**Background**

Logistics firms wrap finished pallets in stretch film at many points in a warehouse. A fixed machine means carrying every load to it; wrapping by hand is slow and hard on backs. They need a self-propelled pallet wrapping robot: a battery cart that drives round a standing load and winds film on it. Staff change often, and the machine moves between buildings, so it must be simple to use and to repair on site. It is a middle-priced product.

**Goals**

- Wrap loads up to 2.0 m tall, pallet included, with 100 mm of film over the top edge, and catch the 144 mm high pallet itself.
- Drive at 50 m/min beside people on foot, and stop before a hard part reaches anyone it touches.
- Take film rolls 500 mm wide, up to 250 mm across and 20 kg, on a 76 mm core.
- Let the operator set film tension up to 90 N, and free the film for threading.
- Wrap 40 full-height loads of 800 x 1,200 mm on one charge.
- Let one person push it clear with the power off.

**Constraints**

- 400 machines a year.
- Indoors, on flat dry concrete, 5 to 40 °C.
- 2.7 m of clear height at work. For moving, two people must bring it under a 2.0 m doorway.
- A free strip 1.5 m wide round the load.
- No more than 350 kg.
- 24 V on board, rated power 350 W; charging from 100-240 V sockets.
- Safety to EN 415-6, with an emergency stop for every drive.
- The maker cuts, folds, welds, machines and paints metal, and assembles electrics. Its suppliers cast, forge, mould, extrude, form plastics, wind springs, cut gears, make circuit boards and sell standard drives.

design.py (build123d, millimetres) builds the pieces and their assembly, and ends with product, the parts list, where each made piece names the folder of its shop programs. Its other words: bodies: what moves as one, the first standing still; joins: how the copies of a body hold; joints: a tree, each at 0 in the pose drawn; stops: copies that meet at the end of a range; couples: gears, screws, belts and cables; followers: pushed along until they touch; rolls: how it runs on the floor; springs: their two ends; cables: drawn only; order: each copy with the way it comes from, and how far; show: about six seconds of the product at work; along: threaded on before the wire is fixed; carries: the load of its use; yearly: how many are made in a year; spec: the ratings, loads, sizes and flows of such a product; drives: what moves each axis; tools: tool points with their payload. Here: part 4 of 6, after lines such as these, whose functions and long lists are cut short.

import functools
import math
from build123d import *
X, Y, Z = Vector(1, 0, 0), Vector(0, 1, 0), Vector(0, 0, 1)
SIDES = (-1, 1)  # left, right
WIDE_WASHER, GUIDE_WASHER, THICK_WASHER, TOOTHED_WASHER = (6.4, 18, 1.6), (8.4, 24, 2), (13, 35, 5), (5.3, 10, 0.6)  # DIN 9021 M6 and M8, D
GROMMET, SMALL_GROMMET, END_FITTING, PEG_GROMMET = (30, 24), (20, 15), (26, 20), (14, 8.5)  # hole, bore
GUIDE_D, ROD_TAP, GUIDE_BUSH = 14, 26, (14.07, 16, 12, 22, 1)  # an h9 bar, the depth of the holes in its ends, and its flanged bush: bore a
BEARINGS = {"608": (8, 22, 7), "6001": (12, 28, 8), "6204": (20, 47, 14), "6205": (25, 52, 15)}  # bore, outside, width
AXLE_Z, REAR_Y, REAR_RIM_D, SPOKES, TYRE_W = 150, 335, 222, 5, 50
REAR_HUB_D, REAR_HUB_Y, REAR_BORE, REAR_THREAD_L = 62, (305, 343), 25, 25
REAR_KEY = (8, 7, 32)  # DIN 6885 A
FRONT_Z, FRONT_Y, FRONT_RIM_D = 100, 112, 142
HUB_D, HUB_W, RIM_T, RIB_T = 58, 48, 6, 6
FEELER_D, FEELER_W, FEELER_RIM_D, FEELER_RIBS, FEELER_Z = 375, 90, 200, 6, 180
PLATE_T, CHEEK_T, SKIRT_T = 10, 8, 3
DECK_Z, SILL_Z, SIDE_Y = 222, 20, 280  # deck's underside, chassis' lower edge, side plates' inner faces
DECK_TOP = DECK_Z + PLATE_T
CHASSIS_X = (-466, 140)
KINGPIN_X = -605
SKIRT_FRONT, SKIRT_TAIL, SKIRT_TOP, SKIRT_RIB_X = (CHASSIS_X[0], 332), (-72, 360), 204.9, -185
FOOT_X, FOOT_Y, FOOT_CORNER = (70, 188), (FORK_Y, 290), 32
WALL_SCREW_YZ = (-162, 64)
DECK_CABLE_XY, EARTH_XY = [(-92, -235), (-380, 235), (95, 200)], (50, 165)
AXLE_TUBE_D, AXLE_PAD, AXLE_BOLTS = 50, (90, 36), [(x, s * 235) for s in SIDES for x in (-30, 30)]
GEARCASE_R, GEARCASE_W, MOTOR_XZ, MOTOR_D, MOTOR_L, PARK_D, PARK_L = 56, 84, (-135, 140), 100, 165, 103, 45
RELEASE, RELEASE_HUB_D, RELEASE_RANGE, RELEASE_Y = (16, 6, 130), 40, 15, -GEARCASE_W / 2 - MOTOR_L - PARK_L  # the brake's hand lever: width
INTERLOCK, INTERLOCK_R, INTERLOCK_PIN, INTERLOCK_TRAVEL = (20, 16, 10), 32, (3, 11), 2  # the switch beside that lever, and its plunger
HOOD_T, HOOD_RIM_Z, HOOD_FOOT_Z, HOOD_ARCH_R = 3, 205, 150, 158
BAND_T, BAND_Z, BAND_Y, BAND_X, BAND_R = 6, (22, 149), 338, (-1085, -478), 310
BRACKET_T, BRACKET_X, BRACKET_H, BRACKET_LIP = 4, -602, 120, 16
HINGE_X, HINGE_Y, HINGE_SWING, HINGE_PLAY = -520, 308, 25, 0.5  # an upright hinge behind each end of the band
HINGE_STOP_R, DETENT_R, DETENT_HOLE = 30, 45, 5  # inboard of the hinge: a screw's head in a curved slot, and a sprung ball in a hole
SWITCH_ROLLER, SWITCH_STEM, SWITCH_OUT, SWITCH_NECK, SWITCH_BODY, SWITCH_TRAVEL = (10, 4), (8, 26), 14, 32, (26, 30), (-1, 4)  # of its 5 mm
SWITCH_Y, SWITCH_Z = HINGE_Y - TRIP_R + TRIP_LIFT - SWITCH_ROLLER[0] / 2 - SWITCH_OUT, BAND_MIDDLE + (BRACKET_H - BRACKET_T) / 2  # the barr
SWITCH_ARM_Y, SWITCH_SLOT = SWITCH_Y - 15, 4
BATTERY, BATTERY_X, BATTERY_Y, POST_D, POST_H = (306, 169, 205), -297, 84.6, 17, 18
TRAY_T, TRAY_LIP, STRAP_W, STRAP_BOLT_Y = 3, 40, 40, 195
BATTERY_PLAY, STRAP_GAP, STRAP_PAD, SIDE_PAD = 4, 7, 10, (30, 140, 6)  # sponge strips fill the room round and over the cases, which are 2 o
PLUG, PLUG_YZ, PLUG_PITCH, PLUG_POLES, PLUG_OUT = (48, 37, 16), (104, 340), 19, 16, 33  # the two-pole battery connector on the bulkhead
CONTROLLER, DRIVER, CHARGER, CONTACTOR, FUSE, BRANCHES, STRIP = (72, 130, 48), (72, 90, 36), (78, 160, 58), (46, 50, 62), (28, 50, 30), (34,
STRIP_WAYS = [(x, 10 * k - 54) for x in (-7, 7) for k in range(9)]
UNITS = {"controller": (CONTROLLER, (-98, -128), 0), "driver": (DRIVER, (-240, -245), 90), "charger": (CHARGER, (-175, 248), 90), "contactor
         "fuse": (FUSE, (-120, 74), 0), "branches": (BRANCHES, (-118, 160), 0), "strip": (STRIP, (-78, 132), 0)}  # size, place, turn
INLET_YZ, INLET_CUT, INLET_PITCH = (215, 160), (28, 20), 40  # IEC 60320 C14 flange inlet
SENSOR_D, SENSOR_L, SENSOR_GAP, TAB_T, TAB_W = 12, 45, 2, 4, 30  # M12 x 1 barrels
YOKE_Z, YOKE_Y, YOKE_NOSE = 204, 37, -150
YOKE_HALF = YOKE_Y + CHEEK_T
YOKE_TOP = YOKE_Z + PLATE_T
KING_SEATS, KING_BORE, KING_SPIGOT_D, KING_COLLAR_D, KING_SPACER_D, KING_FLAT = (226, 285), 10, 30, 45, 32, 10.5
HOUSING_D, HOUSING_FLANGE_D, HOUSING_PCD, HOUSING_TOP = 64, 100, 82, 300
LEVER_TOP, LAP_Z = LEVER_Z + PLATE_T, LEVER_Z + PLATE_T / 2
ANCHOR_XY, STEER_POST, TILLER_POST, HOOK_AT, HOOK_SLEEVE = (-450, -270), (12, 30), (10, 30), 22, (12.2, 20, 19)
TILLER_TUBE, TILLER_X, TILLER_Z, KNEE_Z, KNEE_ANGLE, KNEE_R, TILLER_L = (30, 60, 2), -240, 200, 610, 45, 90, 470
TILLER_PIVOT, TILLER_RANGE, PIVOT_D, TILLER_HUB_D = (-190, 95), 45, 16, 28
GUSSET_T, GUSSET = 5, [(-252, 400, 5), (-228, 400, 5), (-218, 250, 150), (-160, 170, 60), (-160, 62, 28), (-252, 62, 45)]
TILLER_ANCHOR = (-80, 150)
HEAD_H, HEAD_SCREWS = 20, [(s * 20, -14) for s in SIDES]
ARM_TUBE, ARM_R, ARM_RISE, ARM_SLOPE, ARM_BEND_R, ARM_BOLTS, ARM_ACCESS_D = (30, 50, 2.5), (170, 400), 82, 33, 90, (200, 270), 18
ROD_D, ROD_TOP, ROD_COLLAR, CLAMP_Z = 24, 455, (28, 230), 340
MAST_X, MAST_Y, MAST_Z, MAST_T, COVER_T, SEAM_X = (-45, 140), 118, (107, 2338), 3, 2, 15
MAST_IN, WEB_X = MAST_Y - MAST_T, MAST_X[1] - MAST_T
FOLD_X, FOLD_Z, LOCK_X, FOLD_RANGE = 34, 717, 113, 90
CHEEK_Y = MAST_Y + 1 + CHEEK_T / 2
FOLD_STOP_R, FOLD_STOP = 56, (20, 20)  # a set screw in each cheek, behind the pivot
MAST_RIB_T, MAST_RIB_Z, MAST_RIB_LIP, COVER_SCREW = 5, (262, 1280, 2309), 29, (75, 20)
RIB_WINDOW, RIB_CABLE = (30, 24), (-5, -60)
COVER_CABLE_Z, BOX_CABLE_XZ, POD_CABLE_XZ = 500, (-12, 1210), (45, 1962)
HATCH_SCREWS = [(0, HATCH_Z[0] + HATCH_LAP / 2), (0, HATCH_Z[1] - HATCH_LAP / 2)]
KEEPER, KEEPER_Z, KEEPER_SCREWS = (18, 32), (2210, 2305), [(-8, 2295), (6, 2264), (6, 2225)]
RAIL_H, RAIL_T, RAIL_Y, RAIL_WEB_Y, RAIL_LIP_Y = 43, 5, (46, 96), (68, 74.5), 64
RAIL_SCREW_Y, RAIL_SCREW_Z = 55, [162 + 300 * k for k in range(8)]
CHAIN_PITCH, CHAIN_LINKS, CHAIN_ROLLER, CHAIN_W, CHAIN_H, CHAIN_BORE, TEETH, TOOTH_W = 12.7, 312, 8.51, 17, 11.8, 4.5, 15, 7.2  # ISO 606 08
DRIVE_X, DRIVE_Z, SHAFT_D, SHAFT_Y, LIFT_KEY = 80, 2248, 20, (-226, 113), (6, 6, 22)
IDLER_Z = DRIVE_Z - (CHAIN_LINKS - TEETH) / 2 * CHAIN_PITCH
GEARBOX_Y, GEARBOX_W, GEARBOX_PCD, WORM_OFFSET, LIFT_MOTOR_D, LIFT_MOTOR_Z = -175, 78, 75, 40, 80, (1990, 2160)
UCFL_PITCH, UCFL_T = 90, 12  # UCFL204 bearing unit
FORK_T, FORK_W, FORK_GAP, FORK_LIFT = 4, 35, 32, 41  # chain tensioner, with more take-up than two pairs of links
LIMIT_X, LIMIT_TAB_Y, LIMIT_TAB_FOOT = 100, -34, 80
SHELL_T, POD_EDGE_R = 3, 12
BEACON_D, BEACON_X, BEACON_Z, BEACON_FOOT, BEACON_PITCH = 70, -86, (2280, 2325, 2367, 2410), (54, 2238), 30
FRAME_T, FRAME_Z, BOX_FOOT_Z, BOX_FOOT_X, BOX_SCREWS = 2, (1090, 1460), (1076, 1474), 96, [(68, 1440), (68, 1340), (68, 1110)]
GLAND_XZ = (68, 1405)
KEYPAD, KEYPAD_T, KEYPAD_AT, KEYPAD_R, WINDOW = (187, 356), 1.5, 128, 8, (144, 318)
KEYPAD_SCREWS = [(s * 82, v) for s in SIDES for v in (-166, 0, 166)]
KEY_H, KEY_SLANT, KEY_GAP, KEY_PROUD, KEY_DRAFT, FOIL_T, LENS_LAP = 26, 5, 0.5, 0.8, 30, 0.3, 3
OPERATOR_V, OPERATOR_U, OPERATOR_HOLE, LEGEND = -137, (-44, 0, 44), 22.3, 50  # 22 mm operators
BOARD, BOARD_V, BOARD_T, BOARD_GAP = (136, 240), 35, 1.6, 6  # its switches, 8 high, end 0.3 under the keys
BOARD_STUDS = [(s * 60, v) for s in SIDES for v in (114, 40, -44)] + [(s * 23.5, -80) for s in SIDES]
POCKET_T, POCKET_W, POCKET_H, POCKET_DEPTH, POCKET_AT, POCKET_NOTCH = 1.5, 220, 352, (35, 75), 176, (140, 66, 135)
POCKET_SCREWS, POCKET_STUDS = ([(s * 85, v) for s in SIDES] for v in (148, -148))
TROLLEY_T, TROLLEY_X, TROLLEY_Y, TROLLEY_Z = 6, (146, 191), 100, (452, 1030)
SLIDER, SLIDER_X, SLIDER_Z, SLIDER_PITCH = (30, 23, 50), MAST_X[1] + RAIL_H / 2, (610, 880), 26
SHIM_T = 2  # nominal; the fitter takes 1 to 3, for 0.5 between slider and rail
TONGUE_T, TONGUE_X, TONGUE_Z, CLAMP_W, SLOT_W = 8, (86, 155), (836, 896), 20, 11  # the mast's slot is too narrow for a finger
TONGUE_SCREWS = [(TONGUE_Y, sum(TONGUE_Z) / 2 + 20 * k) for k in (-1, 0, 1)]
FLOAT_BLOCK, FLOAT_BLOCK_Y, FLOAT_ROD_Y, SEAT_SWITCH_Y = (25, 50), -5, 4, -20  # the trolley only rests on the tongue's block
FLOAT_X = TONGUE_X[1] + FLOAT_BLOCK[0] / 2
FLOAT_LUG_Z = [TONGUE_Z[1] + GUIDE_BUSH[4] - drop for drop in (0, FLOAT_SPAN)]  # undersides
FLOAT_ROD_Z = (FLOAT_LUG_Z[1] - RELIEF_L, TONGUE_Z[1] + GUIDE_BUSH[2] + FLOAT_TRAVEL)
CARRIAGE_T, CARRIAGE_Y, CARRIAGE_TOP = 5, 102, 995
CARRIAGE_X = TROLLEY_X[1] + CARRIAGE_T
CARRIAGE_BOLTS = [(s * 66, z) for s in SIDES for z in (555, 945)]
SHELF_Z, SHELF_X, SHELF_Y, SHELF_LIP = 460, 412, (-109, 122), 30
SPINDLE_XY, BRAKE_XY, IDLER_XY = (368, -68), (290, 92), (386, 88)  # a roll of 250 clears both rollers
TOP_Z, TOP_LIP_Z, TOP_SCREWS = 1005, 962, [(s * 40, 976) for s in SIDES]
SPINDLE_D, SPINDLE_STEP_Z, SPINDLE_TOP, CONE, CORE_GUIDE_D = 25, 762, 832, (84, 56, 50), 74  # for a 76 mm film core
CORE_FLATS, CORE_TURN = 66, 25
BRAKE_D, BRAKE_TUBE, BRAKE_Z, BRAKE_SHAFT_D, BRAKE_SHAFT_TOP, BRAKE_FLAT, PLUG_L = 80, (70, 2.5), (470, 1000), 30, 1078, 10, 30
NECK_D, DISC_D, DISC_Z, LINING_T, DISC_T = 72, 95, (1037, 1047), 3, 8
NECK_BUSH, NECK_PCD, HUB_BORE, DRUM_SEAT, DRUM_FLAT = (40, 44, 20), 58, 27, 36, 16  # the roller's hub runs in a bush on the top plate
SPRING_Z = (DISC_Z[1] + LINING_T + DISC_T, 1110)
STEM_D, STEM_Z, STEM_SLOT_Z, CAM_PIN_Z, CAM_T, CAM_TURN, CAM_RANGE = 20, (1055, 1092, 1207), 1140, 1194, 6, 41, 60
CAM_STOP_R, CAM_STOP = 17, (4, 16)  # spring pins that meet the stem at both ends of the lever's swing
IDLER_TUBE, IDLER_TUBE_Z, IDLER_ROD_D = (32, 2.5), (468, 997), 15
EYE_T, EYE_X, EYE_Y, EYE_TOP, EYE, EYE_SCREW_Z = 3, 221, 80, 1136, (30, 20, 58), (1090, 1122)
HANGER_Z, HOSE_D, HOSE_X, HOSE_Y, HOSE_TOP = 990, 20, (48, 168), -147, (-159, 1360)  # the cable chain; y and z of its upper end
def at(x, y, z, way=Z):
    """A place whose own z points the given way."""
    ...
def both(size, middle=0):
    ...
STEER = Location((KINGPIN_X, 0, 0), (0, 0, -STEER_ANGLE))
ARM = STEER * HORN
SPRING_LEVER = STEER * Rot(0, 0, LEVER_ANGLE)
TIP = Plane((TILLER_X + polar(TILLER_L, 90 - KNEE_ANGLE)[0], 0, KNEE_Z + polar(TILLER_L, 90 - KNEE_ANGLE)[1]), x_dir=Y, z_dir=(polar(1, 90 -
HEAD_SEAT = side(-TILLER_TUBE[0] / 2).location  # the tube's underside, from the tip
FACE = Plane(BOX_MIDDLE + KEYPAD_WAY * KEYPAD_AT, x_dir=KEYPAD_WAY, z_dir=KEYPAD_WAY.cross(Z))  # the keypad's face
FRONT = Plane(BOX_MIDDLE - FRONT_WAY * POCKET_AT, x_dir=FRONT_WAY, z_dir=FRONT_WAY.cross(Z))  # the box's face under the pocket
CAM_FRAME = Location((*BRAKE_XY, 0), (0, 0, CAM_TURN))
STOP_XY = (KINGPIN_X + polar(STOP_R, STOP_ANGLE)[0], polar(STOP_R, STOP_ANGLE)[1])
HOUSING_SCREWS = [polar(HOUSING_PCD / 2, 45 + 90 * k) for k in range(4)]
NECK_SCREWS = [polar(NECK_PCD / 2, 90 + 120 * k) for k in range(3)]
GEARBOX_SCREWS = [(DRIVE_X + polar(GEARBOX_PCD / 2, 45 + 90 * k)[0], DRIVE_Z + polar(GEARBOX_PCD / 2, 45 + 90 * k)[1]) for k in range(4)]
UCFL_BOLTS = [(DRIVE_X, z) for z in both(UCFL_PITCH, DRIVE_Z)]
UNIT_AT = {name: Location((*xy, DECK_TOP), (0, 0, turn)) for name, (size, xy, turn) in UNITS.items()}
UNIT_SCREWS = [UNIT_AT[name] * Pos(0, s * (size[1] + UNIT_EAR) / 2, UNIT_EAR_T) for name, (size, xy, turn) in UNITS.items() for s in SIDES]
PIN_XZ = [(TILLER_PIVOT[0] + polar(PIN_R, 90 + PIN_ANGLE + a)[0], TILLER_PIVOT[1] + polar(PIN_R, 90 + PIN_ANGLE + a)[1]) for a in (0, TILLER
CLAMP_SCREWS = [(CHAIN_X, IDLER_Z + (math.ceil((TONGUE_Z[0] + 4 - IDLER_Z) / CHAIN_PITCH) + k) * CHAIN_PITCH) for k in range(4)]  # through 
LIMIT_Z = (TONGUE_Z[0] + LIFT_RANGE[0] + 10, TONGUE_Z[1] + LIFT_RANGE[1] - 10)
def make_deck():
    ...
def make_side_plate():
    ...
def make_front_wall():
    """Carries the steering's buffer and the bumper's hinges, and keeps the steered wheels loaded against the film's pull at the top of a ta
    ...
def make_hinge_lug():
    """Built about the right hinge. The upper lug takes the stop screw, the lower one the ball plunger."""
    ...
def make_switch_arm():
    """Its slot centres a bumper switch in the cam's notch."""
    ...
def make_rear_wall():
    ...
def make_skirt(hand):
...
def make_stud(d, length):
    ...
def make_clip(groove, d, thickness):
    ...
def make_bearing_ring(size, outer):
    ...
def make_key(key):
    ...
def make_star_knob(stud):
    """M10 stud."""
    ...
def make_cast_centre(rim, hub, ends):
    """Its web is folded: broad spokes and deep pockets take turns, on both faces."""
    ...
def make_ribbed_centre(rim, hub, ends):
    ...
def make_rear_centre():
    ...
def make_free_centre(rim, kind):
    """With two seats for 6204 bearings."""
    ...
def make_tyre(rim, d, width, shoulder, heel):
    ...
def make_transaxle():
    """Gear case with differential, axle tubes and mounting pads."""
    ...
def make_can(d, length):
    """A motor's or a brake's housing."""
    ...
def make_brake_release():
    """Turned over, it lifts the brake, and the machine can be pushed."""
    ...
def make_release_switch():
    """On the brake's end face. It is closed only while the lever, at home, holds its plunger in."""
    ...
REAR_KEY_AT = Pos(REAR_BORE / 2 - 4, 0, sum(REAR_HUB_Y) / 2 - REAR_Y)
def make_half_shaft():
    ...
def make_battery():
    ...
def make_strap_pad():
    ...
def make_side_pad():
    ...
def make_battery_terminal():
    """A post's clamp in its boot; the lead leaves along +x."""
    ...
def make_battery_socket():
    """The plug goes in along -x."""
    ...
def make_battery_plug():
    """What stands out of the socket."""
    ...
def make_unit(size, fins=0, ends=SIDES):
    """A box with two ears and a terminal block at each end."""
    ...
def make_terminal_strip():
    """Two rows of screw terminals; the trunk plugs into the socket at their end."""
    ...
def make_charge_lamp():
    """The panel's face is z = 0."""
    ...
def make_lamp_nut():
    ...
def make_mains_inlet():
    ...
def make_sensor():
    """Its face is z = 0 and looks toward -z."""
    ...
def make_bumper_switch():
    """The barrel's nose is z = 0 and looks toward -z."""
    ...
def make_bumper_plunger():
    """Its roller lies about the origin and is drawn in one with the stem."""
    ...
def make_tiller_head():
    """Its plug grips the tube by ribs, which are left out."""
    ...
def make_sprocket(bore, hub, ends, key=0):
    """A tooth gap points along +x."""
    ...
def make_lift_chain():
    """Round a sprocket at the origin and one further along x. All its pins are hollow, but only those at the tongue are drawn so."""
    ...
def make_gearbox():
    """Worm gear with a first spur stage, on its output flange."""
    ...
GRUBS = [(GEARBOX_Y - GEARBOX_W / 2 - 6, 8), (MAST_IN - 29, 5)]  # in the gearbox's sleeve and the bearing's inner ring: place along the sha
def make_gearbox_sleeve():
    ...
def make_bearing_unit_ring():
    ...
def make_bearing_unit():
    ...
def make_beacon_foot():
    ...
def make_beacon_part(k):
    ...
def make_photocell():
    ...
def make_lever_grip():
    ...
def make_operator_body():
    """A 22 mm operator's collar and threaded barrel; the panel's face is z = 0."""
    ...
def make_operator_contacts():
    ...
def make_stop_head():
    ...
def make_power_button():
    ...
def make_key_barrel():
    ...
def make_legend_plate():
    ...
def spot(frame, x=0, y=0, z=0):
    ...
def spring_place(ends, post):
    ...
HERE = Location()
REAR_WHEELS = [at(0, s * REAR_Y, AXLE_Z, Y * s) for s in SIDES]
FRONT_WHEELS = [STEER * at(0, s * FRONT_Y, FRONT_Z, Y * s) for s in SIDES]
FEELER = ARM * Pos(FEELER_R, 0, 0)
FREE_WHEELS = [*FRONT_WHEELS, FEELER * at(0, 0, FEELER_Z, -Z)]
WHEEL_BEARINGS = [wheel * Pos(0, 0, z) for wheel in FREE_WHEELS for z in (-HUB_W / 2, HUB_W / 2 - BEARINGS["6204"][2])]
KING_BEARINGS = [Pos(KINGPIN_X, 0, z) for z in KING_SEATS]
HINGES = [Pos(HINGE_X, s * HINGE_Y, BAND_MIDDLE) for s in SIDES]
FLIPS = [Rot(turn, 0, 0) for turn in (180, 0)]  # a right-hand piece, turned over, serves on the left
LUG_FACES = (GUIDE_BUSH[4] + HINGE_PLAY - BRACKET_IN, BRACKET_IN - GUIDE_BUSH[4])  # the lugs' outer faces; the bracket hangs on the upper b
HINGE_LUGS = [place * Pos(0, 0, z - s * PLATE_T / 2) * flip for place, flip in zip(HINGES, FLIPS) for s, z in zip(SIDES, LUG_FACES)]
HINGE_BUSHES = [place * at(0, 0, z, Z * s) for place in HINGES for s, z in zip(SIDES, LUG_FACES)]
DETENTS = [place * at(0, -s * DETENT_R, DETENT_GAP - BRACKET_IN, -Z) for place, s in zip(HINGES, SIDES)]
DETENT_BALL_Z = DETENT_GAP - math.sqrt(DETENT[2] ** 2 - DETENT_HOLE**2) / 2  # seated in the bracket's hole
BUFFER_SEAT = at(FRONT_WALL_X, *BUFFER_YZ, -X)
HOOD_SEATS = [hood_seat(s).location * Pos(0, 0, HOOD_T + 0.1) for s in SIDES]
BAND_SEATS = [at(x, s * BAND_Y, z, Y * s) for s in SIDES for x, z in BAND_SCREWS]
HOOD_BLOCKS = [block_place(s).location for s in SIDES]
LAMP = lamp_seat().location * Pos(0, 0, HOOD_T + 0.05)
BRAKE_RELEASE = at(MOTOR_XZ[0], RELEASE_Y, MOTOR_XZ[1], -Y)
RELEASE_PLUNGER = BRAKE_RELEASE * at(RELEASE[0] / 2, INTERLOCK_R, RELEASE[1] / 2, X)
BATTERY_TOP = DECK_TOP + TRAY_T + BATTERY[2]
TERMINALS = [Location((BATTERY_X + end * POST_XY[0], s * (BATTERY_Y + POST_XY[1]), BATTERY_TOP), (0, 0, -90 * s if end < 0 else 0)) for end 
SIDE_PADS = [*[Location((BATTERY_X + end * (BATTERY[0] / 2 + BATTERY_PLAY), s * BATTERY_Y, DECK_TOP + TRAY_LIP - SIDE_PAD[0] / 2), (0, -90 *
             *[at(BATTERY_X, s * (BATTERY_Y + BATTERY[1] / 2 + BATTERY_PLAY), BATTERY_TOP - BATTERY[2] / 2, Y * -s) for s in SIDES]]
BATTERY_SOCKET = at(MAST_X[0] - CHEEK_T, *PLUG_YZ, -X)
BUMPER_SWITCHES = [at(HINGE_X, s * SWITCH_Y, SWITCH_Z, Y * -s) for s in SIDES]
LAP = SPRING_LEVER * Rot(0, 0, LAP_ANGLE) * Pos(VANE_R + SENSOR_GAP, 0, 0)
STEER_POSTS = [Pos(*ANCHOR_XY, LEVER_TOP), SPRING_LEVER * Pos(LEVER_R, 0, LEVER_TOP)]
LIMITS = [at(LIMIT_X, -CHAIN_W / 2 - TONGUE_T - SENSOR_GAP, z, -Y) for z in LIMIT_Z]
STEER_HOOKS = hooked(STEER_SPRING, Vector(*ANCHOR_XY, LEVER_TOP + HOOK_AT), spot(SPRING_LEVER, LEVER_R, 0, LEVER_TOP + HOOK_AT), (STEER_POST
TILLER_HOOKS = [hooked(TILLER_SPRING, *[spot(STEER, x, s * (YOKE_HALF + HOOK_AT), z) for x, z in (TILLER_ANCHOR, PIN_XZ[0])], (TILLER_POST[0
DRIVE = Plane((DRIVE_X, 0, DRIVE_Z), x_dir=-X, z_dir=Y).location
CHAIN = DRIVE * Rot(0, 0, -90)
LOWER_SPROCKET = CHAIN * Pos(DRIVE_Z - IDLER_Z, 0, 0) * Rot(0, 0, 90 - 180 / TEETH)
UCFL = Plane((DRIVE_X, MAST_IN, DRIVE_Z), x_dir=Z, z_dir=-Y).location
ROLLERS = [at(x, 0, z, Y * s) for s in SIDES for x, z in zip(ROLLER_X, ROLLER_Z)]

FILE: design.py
FLOAT = Pos(FLOAT_X, FLOAT_ROD_Y, 0)
ROD_ENDS = [FLOAT * at(0, 0, z, Z * s) for s, z in zip(SIDES, FLOAT_ROD_Z)]
SEAT_SWITCH = Pos(FLOAT_X, SEAT_SWITCH_Y, TONGUE_Z[1] + SENSOR_GAP)
FOLD_PIVOTS = [at(FOLD_X, s * (MAST_IN - PLATE_T), FOLD_Z, Y * s) for s in SIDES]
HEAD_SEATS = [STEER * TIP.location * HEAD_SEAT * Pos(u, v) for u, v in HEAD_SCREWS]
PANEL, POCKET_BACK = FACE.location, FRONT.location
POCKET = POCKET_BACK * Pos(0, 3 - POCKET_H / 2, POCKET_T) * Rot(POCKET_LEAN, 0, 0) * Pos(0, 0, POCKET_DEPTH[0])
BOARD_Z = -KEYPAD_T - BOARD_GAP - BOARD_T
OPERATORS = [PANEL * Pos(u, OPERATOR_V, FOIL_T + z) for u, z in zip(OPERATOR_U, (0.8, 0, 0))]
BRAKE, IDLER, SPINDLE = (Pos(*xy, 0) for xy in (BRAKE_XY, IDLER_XY, SPINDLE_XY))
BRAKE_BEARINGS = [BRAKE * Pos(0, 0, z) for z in BRAKE_SEATS]
IDLER_BEARINGS = [IDLER * Pos(0, 0, z) for z in (IDLER_TUBE_Z[0], IDLER_TUBE_Z[1] - BEARINGS["6001"][2])]
CAM_PIN = CAM_FRAME * Pos(0, 0, CAM_PIN_Z)
RAIL_SEATS = [at(MAST_X[1] + RAIL_T, s * RAIL_SCREW_Y, z, X) for s in SIDES for z in RAIL_SCREW_Z]
SLIDERS = [Location((SLIDER_X, s * TROLLEY_Y, z), (90 - 90 * s, 0, 0)) for s in SIDES for z in SLIDER_Z]
SHELF_SEATS = [frame * at(0, 0, SHELF_Z - CARRIAGE_T, -Z) for frame in (SPINDLE, BRAKE)]
HATCH_SEATS = [at(MAST_X[0] - COVER_T, y, z, -X) for y, z in HATCH_SCREWS]
GLAND = at(GLAND_XZ[0], -MAST_Y - FRAME_T, GLAND_XZ[1], -Y)
EARTH = Pos(*EARTH_XY, DECK_TOP + TOOTHED_WASHER[2])


def behind(place, depth):
    """The far face of what is that thick under a place, looking away from it."""
    return place * at(0, 0, -depth, -Z)


def copies(piece, places):
    return [place * piece for place in places]


if __name__ == "__main__":
    assembly = Compound(children=[
        HERE * make_deck(),  # Deck-1
        *copies(make_side_plate(), [Pos(0, s * (SIDE_Y + PLATE_T / 2), 0) for s in SIDES]),  # Side plate
        HERE * make_front_wall(),  # Front wall-1
        *copies(make_hinge_lug(), HINGE_LUGS),  # Hinge lug
        *copies(make_switch_arm(), [Pos(0, s * SWITCH_ARM_Y, SWITCH_Z) for s in SIDES]),  # Switch arm
        HERE * make_rear_wall(),  # Rear wall-1
        at(CHASSIS_X[1], *WALL_SCREW_YZ, X) * make_button_screw(5, 8),  # Wall screw-1
        HERE * make_skirt(-1),  # Left skirt-1
        HERE * make_skirt(1),  # Right skirt-1
        *copies(make_skirt_rib(), [Location((SKIRT_RIB_X, 0, 0), (0, 0, turn)) for turn in (180, 0)]),  # Skirt rib
        *copies(make_foot(), [Pos(0, s * sum(FOOT_Y) / 2, 0) for s in SIDES]),  # Foot
        *copies(make_mast_cheek(), [Pos(0, s * CHEEK_Y, 0) for s in SIDES]),  # Mast cheek
        HERE * make_bulkhead(),  # Bulkhead-1
        Pos(*STOP_XY, 0) * make_stop_pin(),  # Stop pin-1
        BUFFER_SEAT * make_buffer_plate(),  # Buffer plate-1
        BUFFER_SEAT * make_buffer_rubber(),  # Buffer rubber-1
        Pos(*ANCHOR_XY, 0) * make_anchor_post(),  # Anchor post-1
        LAP * Pos(12, 0, DECK_TOP) * make_sensor_stand(),  # Sensor stand-1
        Pos(BATTERY_X, 0, DECK_TOP) * make_battery_tray(),  # Battery tray-1
        Pos(BATTERY_X, 0, DECK_TOP) * make_battery_strap(),  # Battery strap-1
        Pos(BATTERY_X, 0, BATTERY_TOP + STRAP_GAP) * make_strap_pad(),  # Strap pad-1
        *copies(make_side_pad(), SIDE_PADS),  # Side pad
        *copies(make_cap_screw(8, 12), [Pos(BATTERY_X, s * STRAP_BOLT_Y, DECK_TOP + TRAY_T) for s in SIDES]),  # Strap screw
        *copies(make_battery(), [Location((BATTERY_X, s * BATTERY_Y, DECK_TOP + TRAY_T), (0, 0, 90 - 90 * s)) for s in SIDES]),  # Battery
        *copies(make_battery_terminal(), TERMINALS),  # Battery terminal
        BATTERY_SOCKET * make_battery_socket(),  # Battery socket-1
        BATTERY_SOCKET * make_battery_plug(),  # Battery plug-1
        *copies(make_button_screw(3, 20), [BATTERY_SOCKET * Pos(0, y, PLUG[2]) for y in both(PLUG_PITCH)]),  # Socket screw
        UNIT_AT["controller"] * make_unit(CONTROLLER, 8),  # Traction controller-1
        UNIT_AT["driver"] * make_unit(DRIVER, 8),  # Lift driver-1
        UNIT_AT["charger"] * make_unit(CHARGER, 9),  # Charger-1
        UNIT_AT["contactor"] * make_unit(CONTACTOR),  # Contactor-1
        UNIT_AT["fuse"] * make_unit(FUSE),  # Fuse holder-1
        UNIT_AT["branches"] * make_unit(BRANCHES),  # Fuse block-1
        UNIT_AT["strip"] * make_terminal_strip(),  # Terminal strip-1
        *copies(make_button_screw(5, 12), UNIT_SCREWS),  # Unit screw
        Pos(*EARTH_XY, DECK_TOP) * make_ring(*TOOTHED_WASHER),  # Earth washer-1
        EARTH * make_earth_lug(),  # Earth lug-1
        EARTH * Pos(0, 0, 0.8) * make_button_screw(5, 10),  # Earth screw-1
        *copies(make_grommet(GROMMET, PLATE_T), [Pos(x, y, DECK_TOP) for x, y in DECK_CABLE_XY]),  # Deck grommet
        at(CHASSIS_X[1], *INLET_YZ, X) * make_mains_inlet(),  # Mains inlet-1
        *copies(make_button_screw(3, 10), [at(CHASSIS_X[1] + 3, y, INLET_YZ[1], X) for y in both(INLET_PITCH, INLET_YZ[0])]),  # Inlet screw
        *copies(make_hood_tab(), [Plane((seat.origin.X, seat.origin.Y, 0), x_dir=seat.x_dir.cross(Z), z_dir=Z).location for seat in map(hood_seat, SIDES)]),  # Hood tab
        *copies(make_clinch_nut(6), [behind(hood_seat(s).location, TAB_T) for s in SIDES]),  # Hood nut
        HERE * make_hood(),  # Hood-1
        *copies(make_hood_block(), HOOD_BLOCKS),  # Hood block
        *copies(make_hood_peg(), HOOD_BLOCKS),  # Hood peg
        *copies(make_grommet(PEG_GROMMET, PLATE_T), [place * Pos(0, 0, DECK_TOP) for place in HOOD_BLOCKS]),  # Peg grommet
        LAMP * make_charge_lamp(),  # Charge lamp-1
        behind(LAMP, HOOD_T + 0.1) * make_lamp_nut(),  # Lamp nut-1
        *copies(make_ring(*WIDE_WASHER), HOOD_SEATS),  # Hood washer
        *copies(make_button_screw(6, 16), [place * Pos(0, 0, WIDE_WASHER[2]) for place in HOOD_SEATS]),  # Hood screw

        HERE * make_transaxle(),  # Transaxle-1
        at(MOTOR_XZ[0], -GEARCASE_W / 2, MOTOR_XZ[1], -Y) * make_can(MOTOR_D - 4, MOTOR_L),  # Traction motor-1
        at(MOTOR_XZ[0], RELEASE_Y + PARK_L, MOTOR_XZ[1], -Y) * make_can(PARK_D - 4, PARK_L),  # Parking brake-1
        BRAKE_RELEASE * make_brake_release(),  # Brake release-1
        BRAKE_RELEASE * make_release_switch(),  # Release switch-1
        RELEASE_PLUNGER * make_stud(*INTERLOCK_PIN),  # Release plunger-1
        *copies(make_hex_bolt(10, 25), [Pos(x, y, DECK_TOP) for x, y in AXLE_BOLTS]),  # Axle bolt
        *copies(make_half_shaft(), REAR_WHEELS),  # Half shaft
        *copies(make_key(REAR_KEY), [wheel * REAR_KEY_AT for wheel in REAR_WHEELS]),  # Wheel key
        *copies(make_rear_centre(), REAR_WHEELS),  # Rear wheel centre

        *copies(make_tyre(REAR_RIM_D, 2 * AXLE_Z, TYRE_W, 9, 1), REAR_WHEELS),  # Rear tyre
        *copies(make_ring(17, 30, 3), [wheel * Pos(0, 0, REAR_HUB_Y[1] - REAR_Y) for wheel in REAR_WHEELS]),  # Wheel washer
        *copies(make_nut(16, 14.8, 4.8), [wheel * Pos(0, 0, REAR_HUB_Y[1] - REAR_Y + 3) for wheel in REAR_WHEELS]),  # Wheel nut

        HERE * make_bumper_band(),  # Bumper band-1
        *copies(make_bumper_bracket(), [place * flip for place, flip in zip(HINGES, FLIPS)]),  # Bumper bracket
        *copies(make_ring(*WIDE_WASHER), BAND_SEATS),  # Band washer
        *copies(make_button_screw(6, 20), [place * Pos(0, 0, WIDE_WASHER[2]) for place in BAND_SEATS]),  # Band screw
        *copies(make_nut(6, 5.2, 1.8), [behind(place, BAND_T + BRACKET_T) for place in BAND_SEATS]),  # Band nut
        NOSE_SEAT * make_button_screw(6, 20),  # Nose screw-1
        behind(NOSE_SEAT, BAND_T + 0.05) * make_nut(6, 5.2, 1.8),  # Nose nut-1
        *copies(make_guide_bush(), HINGE_BUSHES),  # Guide bush
        *copies(make_hinge_pin(), HINGES),  # Hinge pin
        *copies(make_button_screw(8, 20), [place * at(0, 0, s * BRACKET_H / 2, Z * s) for place in HINGES for s in SIDES]),  # Hinge screw
        *copies(make_cap_screw(6, 10), [place * Pos(0, -s * HINGE_STOP_R, LUG_FACES[1]) for place, s in zip(HINGES, SIDES)]),  # Hinge stop
        *copies(make_detent_body(), DETENTS),  # Detent body
        *copies(make_detent_ball(), [place * Pos(0, 0, DETENT_BALL_Z) for place in DETENTS]),  # Detent ball
        *copies(make_bumper_switch(), BUMPER_SWITCHES),  # Bumper switch
        *copies(make_bumper_plunger(), [place * Pos(0, 0, -SWITCH_OUT) for place in BUMPER_SWITCHES]),  # Bumper plunger
        *copies(make_nut(12, 6), [at(HINGE_X, s * (SWITCH_ARM_Y + face * PLATE_T / 2), SWITCH_Z, Y * (s * face)) for face in SIDES for s in SIDES]),  # Sensor nut

        Pos(KINGPIN_X, 0, 0) * make_kingpin_housing(),  # Kingpin housing-1
        *copies(make_cap_screw(8, 20), [Pos(KINGPIN_X + x, y, DECK_TOP + PLATE_T) for x, y in HOUSING_SCREWS]),  # Housing screw
        *copies(make_bearing_ring("6205", True), KING_BEARINGS),  # Kingpin bearing outer
        *copies(make_bearing_ring("6205", False), KING_BEARINGS),  # Kingpin bearing inner
        SPRING_LEVER * make_kingpin(),  # Kingpin-1
        Pos(KINGPIN_X, 0, KING_SEATS[0] + BEARINGS["6205"][2]) * make_kingpin_sleeve(),  # Kingpin sleeve-1
        Pos(KINGPIN_X, 0, HOUSING_TOP) * make_kingpin_ring(),  # Kingpin ring-1
        SPRING_LEVER * make_spring_lever(),  # Spring lever-1
        Pos(KINGPIN_X, 0, LEVER_TOP) * make_nut(20, 18, 6),  # Kingpin nut-1
        *copies(make_hook_sleeve(), STEER_POSTS),  # Hook sleeve
        *copies(make_shoulder_screw(*STEER_POST), STEER_POSTS),  # Steering post
        spring_place(STEER_HOOKS, Z) * make_steering_spring(),  # Steering spring-1
        *copies(make_sensor(), [LAP * at(0, 0, LAP_Z, X), *LIMITS]),  # Proximity switch
        *copies(make_nut(12, 6), [LAP * at(12 + TAB_T, 0, LAP_Z, X), *[at(LIMIT_X, LIMIT_TAB_Y - TAB_T, z, -Y) for z in LIMIT_Z], LAP * at(12, 0, LAP_Z, -X), *[at(LIMIT_X, LIMIT_TAB_Y, z, Y) for z in LIMIT_Z]]),  # Sensor nut
        STEER * make_yoke_plate(),  # Yoke plate-1
        HERE * make_striker(),  # Striker-1
        *copies(make_yoke_cheek(), [STEER * Pos(0, s * (YOKE_Y + CHEEK_T / 2), 0) for s in SIDES]),  # Yoke cheek
        STEER * at(0, 0, FRONT_Z, Y) * make_front_axle(),  # Front axle-1
        *copies(make_free_centre(FRONT_RIM_D, make_cast_centre), FRONT_WHEELS),  # Front wheel centre
        *copies(make_tyre(FRONT_RIM_D, 2 * FRONT_Z, TYRE_W, 8, 1), FRONT_WHEELS),  # Front tyre
        *copies(make_bearing_ring("6204", True), WHEEL_BEARINGS),  # Wheel bearing outer
        *copies(make_bearing_ring("6204", False), WHEEL_BEARINGS),  # Wheel bearing inner
        *copies(make_wheel_spacer(), [wheel * Pos(0, 0, BEARINGS["6204"][2] - HUB_W / 2) for wheel in FREE_WHEELS]),  # Wheel spacer
        *copies(make_ring(13, 24, 2.5), [*[wheel * Pos(0, 0, HUB_W / 2) for wheel in FREE_WHEELS], SPINDLE * Pos(0, 0, SPINDLE_TOP)]),  # End washer
        *copies(make_hex_bolt(12, 20), [*[wheel * Pos(0, 0, HUB_W / 2 + 2.5) for wheel in FREE_WHEELS], SPINDLE * Pos(0, 0, SPINDLE_TOP + 2.5)]),  # End bolt

        STEER * make_tiller_tube(),  # Tiller tube-1
        *copies(make_tiller_gusset(), [STEER * Pos(0, s * (TILLER_TUBE[1] + GUSSET_T) / 2, 0) for s in SIDES]),  # Tiller gusset
        STEER * at(TILLER_PIVOT[0], 0, TILLER_PIVOT[1], Y) * make_tiller_hub(),  # Tiller hub-1
        *copies(make_handle_loop(), [STEER * TIP.location * Rot(0, 0, turn) for turn in (180, 0)]),  # Handle loop
        STEER * TIP.location * make_tiller_head(),  # Tiller head-1
        *copies(make_button_screw(4, 10), HEAD_SEATS),  # Head screw
        STEER * at(TILLER_PIVOT[0], YOKE_HALF, TILLER_PIVOT[1], -Y) * make_shoulder_screw(PIVOT_D, 2 * YOKE_HALF),  # Tiller pivot-1
        STEER * at(TILLER_PIVOT[0], YOKE_HALF, TILLER_PIVOT[1], Y) * make_nut(12, 10.8, 3.6),  # Tiller nut-1
        STEER * at(PIN_XZ[0][0], 0, PIN_XZ[0][1], Y) * make_tiller_pin(),  # Tiller pin-1
        *copies(make_shoulder_screw(*TILLER_POST), [STEER * at(TILLER_ANCHOR[0], s * YOKE_HALF, TILLER_ANCHOR[1], Y * s) for s in SIDES]),  # Tiller post
        *copies(make_tiller_spring(), [spring_place(ends, STEER.y_axis.direction) for ends in TILLER_HOOKS]),  # Tiller spring

        ARM * make_feeler_arm(),  # Feeler arm-1
        *copies(make_cap_screw(10, 12), [ARM * Pos(r, 0, YOKE_TOP + ARM_TUBE[2]) for r in ARM_BOLTS]),  # Arm bolt
        FEELER * make_feeler_block(),  # Feeler block-1
        FEELER * at(ROD_D / 2 + 20, 0, CLAMP_Z, X) * make_hex_bolt(10, 20),  # Feeler clamp bolt-1
        FEELER * make_feeler_rod(),  # Feeler rod-1
        FEELER * Pos(0, 0, ROD_TOP) * make_star_knob(20),  # Feeler knob-1
        FREE_WHEELS[2] * make_free_centre(FEELER_RIM_D, make_ribbed_centre),  # Feeler rim-1
        FREE_WHEELS[2] * make_tyre(FEELER_RIM_D, FEELER_D, FEELER_W, 44, 26),  # Feeler tyre-1

        HERE * make_mast_channel(),  # Mast channel-1
        Pos(0, 0, MAST_RIB_Z[0]) * make_mast_rib(True),  # Bottom rib-1
        *copies(make_mast_rib(False), [Pos(0, 0, z) for z in MAST_RIB_Z[1:]]),  # Mast rib
        *copies(make_pivot_pad(), [Pos(0, s * (MAST_IN - PLATE_T / 2), 0) for s in SIDES]),  # Pivot pad
        *copies(make_pivot_nut(), FOLD_PIVOTS),  # Pivot nut
        *copies(make_sensor_tab(), [Plane((WEB_X, LIMIT_TAB_Y, z), x_dir=-Y, z_dir=-X).location for z in LIMIT_Z]),  # Sensor tab
        HERE * make_mast_cover(),  # Mast cover-1
        HERE * make_mast_hatch(),  # Mast hatch-1
        *copies(make_clinch_nut(5), [behind(place, 2 * COVER_T) for place in HATCH_SEATS]),  # Hatch nut
        *copies(make_button_screw(5, 8), HATCH_SEATS),  # Hatch screw
        HERE * make_chain_keeper(),  # Chain keeper-1
        *copies(make_button_screw(6, 16), [at(MAST_X[1], y, z, X) for y, z in KEEPER_SCREWS]),  # Keeper screw
        *copies(make_button_screw(5, 8), [at(MAST_X[0], s * COVER_SCREW[0], z + COVER_SCREW[1], -X) for z in MAST_RIB_Z[:2] for s in SIDES]),  # Cover screw
        *copies(make_grommet(GROMMET, COVER_T), [at(MAST_X[0], RIB_CABLE[1], COVER_CABLE_Z, -X), at(BOX_CABLE_XZ[0], -MAST_Y, BOX_CABLE_XZ[1], -Y)]),  # Sheet grommet
        Pos(*RIB_CABLE, MAST_RIB_Z[1] + MAST_RIB_T) * make_grommet(GROMMET, MAST_RIB_T),  # Rib grommet-1
        at(POD_CABLE_XZ[0], -MAST_IN, POD_CABLE_XZ[1], Y) * make_grommet(SMALL_GROMMET, MAST_T),  # Pod grommet-1
        *copies(make_fold_pivot(), FOLD_PIVOTS),  # Fold pivot
        *copies(make_button_screw(10, 35), [place * Pos(0, 0, FOLD_PIN_L) for place in FOLD_PIVOTS]),  # Pivot screw
        *copies(make_button_screw(10, 25), [at(LOCK_X, s * (CHEEK_Y + CHEEK_T / 2), FOLD_Z, Y * s) for s in SIDES]),  # Lock bolt
        *copies(make_set_screw(*FOLD_STOP), [at(FOLD_X + FOLD_STOP_R, s * (CHEEK_Y + CHEEK_T / 2), FOLD_Z, Y * s) for s in SIDES]),  # Fold stop
        *copies(make_rail(), [Location((MAST_X[1], 0, RAIL_MIDDLE), (turn, 0, 0)) for turn in (180, 0)]),  # Rail
        *copies(make_button_screw(6, 16), RAIL_SEATS),  # Rail screw
        *copies(make_nut(6, 5.2, 1.8), [behind(place, RAIL_T + MAST_T) for place in RAIL_SEATS]),  # Rail nut
        HERE * make_pod_bracket(),  # Pod bracket-1
        HERE * make_gearbox(),  # Lift gearbox-1
        DRIVE * make_gearbox_sleeve(),  # Gearbox sleeve-1
        at(DRIVE_X - WORM_OFFSET, GEARBOX_Y, LIFT_MOTOR_Z[1], -Z) * make_can(LIFT_MOTOR_D, LIFT_MOTOR_Z[1] - LIFT_MOTOR_Z[0]),  # Lift motor-1
        *copies(make_cap_screw(6, 16), [at(x, -MAST_IN, z, Y) for x, z in GEARBOX_SCREWS]),  # Gearbox screw
        DRIVE * make_lift_shaft(),  # Lift shaft-1
        *copies(make_key(LIFT_KEY), [DRIVE * Pos(SHAFT_D / 2 - KEYSEAT_DEPTH, 0, y) for y in LIFT_KEY_Y]),  # Lift key
        DRIVE * make_sprocket(SHAFT_D, 45, (-TOOTH_W / 2, 28 - TOOTH_W / 2), LIFT_KEY[0]),  # Drive sprocket-1
        DRIVE * at(0, SHAFT_D / 2 + 10, 14, Y) * make_set_screw(6, 10),  # Sprocket screw-1
        UCFL * make_bearing_unit(),  # Bearing unit-1
        DRIVE * make_bearing_unit_ring(),  # Bearing unit ring-1
        DRIVE * at(0, SHAFT_D / 2 + GRUBS[0][1], GRUBS[0][0], Y) * make_set_screw(6, GRUBS[0][1]),  # Sleeve screw-1
        DRIVE * at(0, SHAFT_D / 2 + GRUBS[1][1], GRUBS[1][0], Y) * make_set_screw(6, GRUBS[1][1]),  # Ring screw-1
        *copies(make_button_screw(10, 30), [at(x, MAST_Y, z, Y) for x, z in UCFL_BOLTS]),  # Bearing bolt
        *copies(make_nut(10, 8.4, 2.8), [*[at(x, MAST_IN - UCFL_T, z, -Y) for x, z in UCFL_BOLTS], at(DRIVE_X, FORK_GAP / 2 + FORK_T, IDLER_Z, Y)]),  # Lock nut
        Pos(DRIVE_X, 0, 0) * make_tensioner_fork(),  # Tensioner fork-1
        Pos(DRIVE_X, 0, FORK_Z0 + FORK_T) * make_hex_bolt(8, 60),  # Tension bolt-1
        *copies(make_nut(8, 4), [at(DRIVE_X, 0, FORK_Z0, -Z), Pos(DRIVE_X, 0, MAST_RIB_Z[0] + MAST_RIB_T)]),  # Jam nut
        at(DRIVE_X, FORK_GAP / 2 + FORK_T, IDLER_Z, -Y) * make_shoulder_screw(12, FORK_GAP + 2 * FORK_T),  # Idler pin-1
        LOWER_SPROCKET * make_sprocket(20.1, 40, both(16)),  # Idler sprocket-1
        LOWER_SPROCKET * make_tube(20, 4, both(FORK_GAP)),  # Idler sprocket ring-1
        CHAIN * make_lift_chain(),  # Lift chain-1
        HERE * make_pod(),  # Pod-1
        *copies(make_clinch_nut(5), [behind(pod_lip(top).location, MAST_T) for top in (0, 1)]),  # Pod nut
        *copies(make_button_screw(5, 10), [pod_lip(top).location * Pos(0, 0, SHELL_T) for top in (0, 1)]),  # Pod screw
        HERE * make_mast_cap(),  # Mast cap-1
        *copies(make_button_screw(5, 12), [at(MAST_X[0] - SHELL_T - 0.36, s * COVER_SCREW[0], MAST_RIB_Z[2] + COVER_SCREW[1], -X) for s in SIDES]),  # Mast cap screw
        HERE * make_beacon_foot(),  # Beacon foot-1
        Pos(BEACON_X, 0, 0) * make_beacon_part(1),  # Beacon lens-1
        Pos(BEACON_X, 0, 0) * make_beacon_part(2),  # Horn-1
        *copies(make_button_screw(4, 10), [at(MAST_X[0] + COVER_T, y, BEACON_FOOT[1] + 20, X) for y in both(BEACON_PITCH)]),  # Beacon screw

        HERE * make_box_foot(),  # Box foot-1
        HERE * make_box_back(),  # Box back-1
        PANEL * Pos(0, 0, -SHELL_T) * make_box_frame(),  # Box frame-1
        HERE * make_chain_anchor(),  # Chain anchor-1
        *copies(make_grommet(END_FITTING, CARRIAGE_T), [Pos(HOSE_X[0], HOSE_TOP[0], HOSE_TOP[1] + CARRIAGE_T), Pos(HOSE_X[1], HOSE_Y, HANGER_Z + CARRIAGE_T)]),  # End fitting
        GLAND * make_gland(),  # Gland-1
        behind(GLAND, FRAME_T) * make_gland_nut(),  # Gland nut-1
        *copies(make_clinch_nut(6), [at(x, -MAST_IN, z, Y) for x, z in BOX_SCREWS]),  # Box nut
        *copies(make_button_screw(6, 10), [at(x, -MAST_Y - FRAME_T, z, -Y) for x, z in BOX_SCREWS]),  # Box screw
        HERE * make_control_box(),  # Control box-1
        POCKET_BACK * make_pocket_back(),  # Pocket back-1
        POCKET * make_pocket(),  # Pocket-1
        *copies(make_stud(4, 12), [POCKET_BACK * at(u, v, POCKET_T, -Z) for u, v in POCKET_STUDS]),  # Pocket stud
        *copies(make_button_screw(4, 10), [POCKET_BACK * Pos(u, v, POCKET_T) for u, v in POCKET_SCREWS]),  # Pocket screw
        *copies(make_nut(4, 3.2), [POCKET_BACK * at(u, v, -SHELL_T, -Z) for u, v in POCKET_STUDS + POCKET_SCREWS]),  # Pocket nut
        PANEL * make_keypad_plate(),  # Keypad plate-1
        *copies(make_clinch_nut(4), [PANEL * at(u, v, -SHELL_T - FRAME_T, -Z) for u, v in KEYPAD_SCREWS]),  # Keypad nut
        *copies(make_button_screw(4, 8), [PANEL * Pos(u, v, FOIL_T) for u, v in KEYPAD_SCREWS]),  # Keypad screw
        PANEL * make_keypad_foil(),  # Keypad foil-1
        PANEL * make_display_lens(),  # Display lens-1
        *copies(make_stud(3, 16), [PANEL * at(u, v, 0, -Z) for u, v in BOARD_STUDS]),  # Board stud
        *copies(make_ring(3.2, 6, BOARD_GAP), [PANEL * Pos(u, v, BOARD_Z + BOARD_T) for u, v in BOARD_STUDS]),  # Board spacer
        PANEL * Pos(0, 0, BOARD_Z) * make_control_board(),  # Control board-1
        *copies(make_nut(3, 2.4, 1.6), [PANEL * at(u, v, BOARD_Z, -Z) for u, v in BOARD_STUDS]),  # Board nut
        PANEL * Pos(OPERATOR_U[0], OPERATOR_V, FOIL_T) * make_legend_plate(),  # Stop legend-1
        OPERATORS[0] * make_operator_body(),  # Stop body-1
        OPERATORS[1] * make_operator_body(),  # Power body-1
        OPERATORS[2] * make_operator_body(),  # Key switch body-1
        OPERATORS[0] * make_stop_head(),  # Stop head-1
        OPERATORS[1] * make_power_button(),  # Power button-1
        OPERATORS[2] * make_key_barrel(),  # Key barrel-1
        *copies(make_ring(22, 29, 6), [PANEL * at(u, OPERATOR_V, -KEYPAD_T, -Z) for u in OPERATOR_U]),  # Operator nut
        *copies(make_operator_contacts(), OPERATORS),  # Contact block

        HERE * make_trolley(),  # Trolley-1
        HERE * make_tongue(),  # Tongue-1
        HERE * make_tongue_block(),  # Tongue block-1
        *copies(make_button_screw(5, 40), [at(TONGUE_X[1] + FLOAT_BLOCK[0], y, z, X) for y, z in TONGUE_SCREWS]),  # Tongue screw
        FLOAT * make_tongue_rod(),  # Tongue rod-1
        FLOAT * at(0, GUIDE_D / 2 + 10, sum(TONGUE_Z) / 2, Y) * make_set_screw(8, 10),  # Rod screw-1
        *copies(make_ring(*GUIDE_WASHER), ROD_ENDS),  # Guide washer
        *copies(make_button_screw(8, 20), [place * Pos(0, 0, GUIDE_WASHER[2]) for place in ROD_ENDS]),  # Guide screw
        FLOAT * Pos(0, 0, FLOAT_ROD_Z[0]) * make_relief_spring(),  # Relief spring-1
        *copies(make_trolley_lug(), [Pos(0, 0, z) for z in FLOAT_LUG_Z]),  # Trolley lug

        *copies(make_guide_bush(), [FLOAT * at(0, 0, FLOAT_LUG_Z[0], -Z), FLOAT * Pos(0, 0, FLOAT_LUG_Z[1] + PLATE_T)]),  # Guide bush
        SEAT_SWITCH * make_sensor(),  # Proximity switch-4
        Pos(FLOAT_X, SEAT_SWITCH_Y, FLOAT_LUG_Z[0] + PLATE_T) * make_nut(12, 6),  # Sensor nut-11
        HERE * make_chain_hanger(),  # Chain hanger-1
        HERE * make_chain_clamp(),  # Chain clamp-1
        *copies(make_cap_screw(4, 30), [at(x, CHAIN_W / 2 + CARRIAGE_T, z, Y) for x, z in CLAMP_SCREWS]),  # Clamp screw
        *copies(make_slider_shim(), SLIDERS),  # Slider shim
        *copies(make_slider(), [place * Pos(0, -SHIM_T, 0) for place in SLIDERS]),  # Slider
        *copies(make_button_screw(5, 20), [at(SLIDER_X, s * (TROLLEY_Y + TROLLEY_T), z, Y * s) for s in SIDES for middle in SLIDER_Z for z in both(SLIDER_PITCH, middle)]),  # Slider screw
        *copies(make_roller_stud(), ROLLERS),  # Roller stud
        *copies(make_trolley_roller(), ROLLERS),  # Trolley roller
        *copies(make_bearing_ring("608", True), [place * Pos(0, 0, STUD_SEAT[0]) for place in ROLLERS]),  # Roller bearing outer
        *copies(make_bearing_ring("608", False), [place * Pos(0, 0, STUD_SEAT[0]) for place in ROLLERS]),  # Roller bearing inner
        *copies(make_clip(6, 12, 0.7), [place * Pos(0, 0, STUD_SEAT[0] - 0.7) for place in ROLLERS]),  # Roller clip
        *copies(make_nut(8, 6.8, 2.4), [place * Pos(0, 0, TROLLEY_Y + TROLLEY_T) for place in ROLLERS]),  # Roller nut
        HERE * make_carriage_plate(),  # Carriage plate-1
        HERE * make_carriage_boss(),  # Carriage boss-1
        HERE * make_shelf(),  # Shelf-1
        *copies(make_ring(*WIDE_WASHER), [at(CARRIAGE_X, y, z, X) for y, z in CARRIAGE_BOLTS]),  # Carriage washer
        *copies(make_button_screw(6, 12), [at(CARRIAGE_X + WIDE_WASHER[2], y, z, X) for y, z in CARRIAGE_BOLTS]),  # Carriage bolt
        HERE * make_top_plate(),  # Top plate-1
        *copies(make_button_screw(5, 10), [*[at(CARRIAGE_X + CARRIAGE_T, y, z, X) for y, z in TOP_SCREWS], Pos(EYE_X, EYE_Y - 22, TOP_Z + CARRIAGE_T + EYE_T)]),  # Top screw
        HERE * make_photocell_bracket(),  # Photocell bracket-1
        HERE * make_photocell(),  # Photocell-1
        *copies(make_button_screw(4, 10), [at(EYE_X, EYE_Y - EYE_T, z, -Y) for z in EYE_SCREW_Z]),  # Photocell screw
        SPINDLE * make_spindle(),  # Spindle-1
        SPINDLE * make_core_cone(),  # Core cone-1
        SPINDLE * Rot(0, 0, CORE_TURN) * make_core_guide(),  # Core guide-1
        *copies(make_ring(*THICK_WASHER), SHELF_SEATS),  # Shelf washer
        *copies(make_hex_bolt(12, 30), [place * Pos(0, 0, THICK_WASHER[2]) for place in SHELF_SEATS]),  # Shelf bolt
        BRAKE * make_brake_shaft(),  # Brake shaft-1
        *copies(make_bearing_ring("6205", True), BRAKE_BEARINGS),  # Brake bearing outer
        *copies(make_bearing_ring("6205", False), BRAKE_BEARINGS),  # Brake bearing inner
        BRAKE * make_roller_tube(),  # Roller tube-1
        BRAKE * make_roller_sleeve(),  # Roller sleeve-1
        BRAKE * make_roller_plug(),  # Roller plug-1
        BRAKE * make_roller_hub(),  # Roller hub-1
        BRAKE * make_neck_housing(),  # Neck housing-1
        BRAKE * Pos(0, 0, TOP_Z + CARRIAGE_T) * make_ring(*NECK_BUSH),  # Neck bush-1
        *copies(make_button_screw(5, 25), [BRAKE * Pos(x, y, TOP_Z + CARRIAGE_T + NECK_BUSH[2]) for x, y in NECK_SCREWS]),  # Neck screw
        BRAKE * make_brake_drum(),  # Brake drum-1
        BRAKE * Pos(0, 0, DISC_Z[1]) * make_ring(55, DISC_D - 5, LINING_T),  # Brake lining-1
        BRAKE * make_pressure_disc(),  # Pressure disc-1
        BRAKE * Pos(0, 0, SPRING_Z[0]) * make_brake_spring(),  # Brake spring-1
        CAM_FRAME * make_spring_sleeve(),  # Spring sleeve-1
        BRAKE * make_tension_nut(),  # Tension nut-1
        BRAKE * Pos(0, 0, BRAKE_SHAFT_TOP) * make_nut(12, 6),  # Stem nut-1
        CAM_FRAME * make_brake_stem(),  # Brake stem-1
        CAM_PIN * make_brake_lever(),  # Brake lever-1
        *copies(make_ring(CAM_STOP[0] - 1.6, *CAM_STOP), [CAM_PIN * at(x, -CAM_STOP[1] / 2, z, Y) for x, z in CAM_STOPS]),  # Lever stop
        CAM_PIN * HANDLE * make_lever_grip(),  # Lever grip-1
        CAM_PIN * at(0, STEM_D / 2, 0, -Y) * make_shoulder_screw(8, STEM_D),  # Lever pin-1
        CAM_PIN * at(0, STEM_D / 2, 0, Y) * make_nut(6, 5.2, 1.8),  # Lever nut-1
        IDLER * make_idler_rod(),  # Idler rod-1
        IDLER * make_idler_tube(),  # Idler tube-1
        *copies(make_bearing_ring("6001", True), IDLER_BEARINGS),  # Idler bearing outer
        *copies(make_bearing_ring("6001", False), IDLER_BEARINGS),  # Idler bearing inner
        *copies(make_button_screw(6, 16), [IDLER * at(0, 0, SHELF_Z - CARRIAGE_T, -Z), IDLER * Pos(0, 0, TOP_Z + CARRIAGE_T)]),  # Idler screw
    ])


# ---------------------------------------------------------------- product
GREY, BLACK, YELLOW, NAVY, ZINC, SHELL = "#2b2e2d paint", "black paint", "#f7c10a paint", "#1d2130 paint", "zinc steel", "#343432 plastic"
S235, S355, FREE = "mild steel S235", "structural steel S355", "free-cutting steel 11SMnPb30"


def made(names, material, finish, **more):
    return {name: {"folder": name.lower().replace(" ", "_"), "material": material, "finish": finish, **more} for name in names.split(", ")}


def standard(names, size, **more):
    return {name: {"bought": size, **more} for name in names.split(", ")}


def unit(name, parts):
    return {part: {"bought": name, "material": p[0], "finish": p[1], "grams": p[2], **({"threads": p[3]} if len(p) > 3 else {})} for part, p in parts.items()}


def thread(male, d, start, end, pitch=None):
    return {"male": male, "d": d, "pitch": pitch or {4: 0.7, 6: 1, 8: 1.25, 10: 1.5, 12: 1.75, 16: 2}[d], "from": list(start), "to": list(end)}


def axial(male, d, z0, z1, pitch=None):
    return [thread(male, d, (0, 0, z0), (0, 0, z1), pitch)]


def shoulder(names, d, length, grams):
    m, reach = SHOULDER_SCREWS[d][:2]
    return unit(f"shoulder screw {d} x {length:g}, M{m}, ISO 7379", {name: ("alloy steel 12.9", ZINC, grams, axial(True, m, 0, -reach)) for name in names.split(", ")})


def grommet(name, size, panel, grams):
    return {name: {"bought": f"snap-in rubber grommet, hole {size[0]}, bore {size[1]}, panel {panel}", "material": "rubber", "finish": "black rubber", "grams": grams}}


def n(name, *numbers):
    """Copies of a piece: one number counts them, more name them."""
    return [f"{name}-{k}" for k in (range(1, numbers[0] + 1) if len(numbers) == 1 else dict.fromkeys(numbers))]


def first(names):
    return [name if name[-1].isdigit() else f"{name}-1" for name in names.split(", ")]


def joined(how, base, others):
    return [[other, first(base)[0], how] for other in (first(others) if isinstance(others, str) else others)]


def paired(how, some, others):
    return [[a, b, how] for a, b in zip(some, others)]


def put(names, way=None, travel=60):
    names = first(names) if isinstance(names, str) else names
    return {"put": names, "from": list(way), "travel": travel} if way else {"put": names}


def group(name, steps, way, travel):
    return [{"group": name, "steps": steps}, {"put": ["@" + name], "from": list(way), "travel": travel}]


def sided(name, each=1, frame=HERE, travel=60):
    """The left copies come from the left, the right ones from the right."""
    return [put([f"{name}-{k * each + i + 1}" for i in range(each)], turn(frame, Y * s), travel) for k, s in enumerate(SIDES)]


def turn(frame, way):
    return spot(frame, *way) - spot(frame)


def rings(name, k):
    return [f"{name} outer-{k}", f"{name} inner-{k}"]


def hinge(name, on, frame, way=Z, **more):
    return {"name": name, "type": "hinge", "on": on, "moves": name, "at": spot(frame), "axis": turn(frame, way), **more}


def slide(name, on, frame, way, reach, **more):
    return {**hinge(name, on, frame, way, range=list(reach), **more), "type": "slide"}


def screw(name, on, frame, pitch, reach, **more):
    return {**hinge(name, on, frame, range=list(reach), pitch=pitch, **more), "type": "screw"}


def cable(d, *stretches, finish="black rubber"):
    """Stretches are (body, point, point, ...); the cable leaves and enters each end along its first and last step."""
    points = [(body, Vector(*p)) for body, *places in stretches for p in places]
    ways = [b[1] - a[1] for a, b in zip(points[:1] + points, points[1:] + points[-1:])]
    return {"d": d, "finish": finish, "through": [[body, [round(v, 1) for v in p], [round(v, 3) for v in way.normalized()]] for (body, p), way in zip(points, ways)]}


def terminal(name, end, x=0, rise=30):
    """Up from a unit's terminal block."""
    size = UNITS[name][0]
    return [spot(UNIT_AT[name], x, end * (size[1] / 2 - 12), size[2] + z) for z in (0, rise)]


def strip(way, rise):
    """Down into the terminal strip; a lead's cores fan out to their ways."""
    return [spot(UNIT_AT["strip"], *STRIP_WAYS[way], STRIP[2] + z) for z in (rise, 0)]
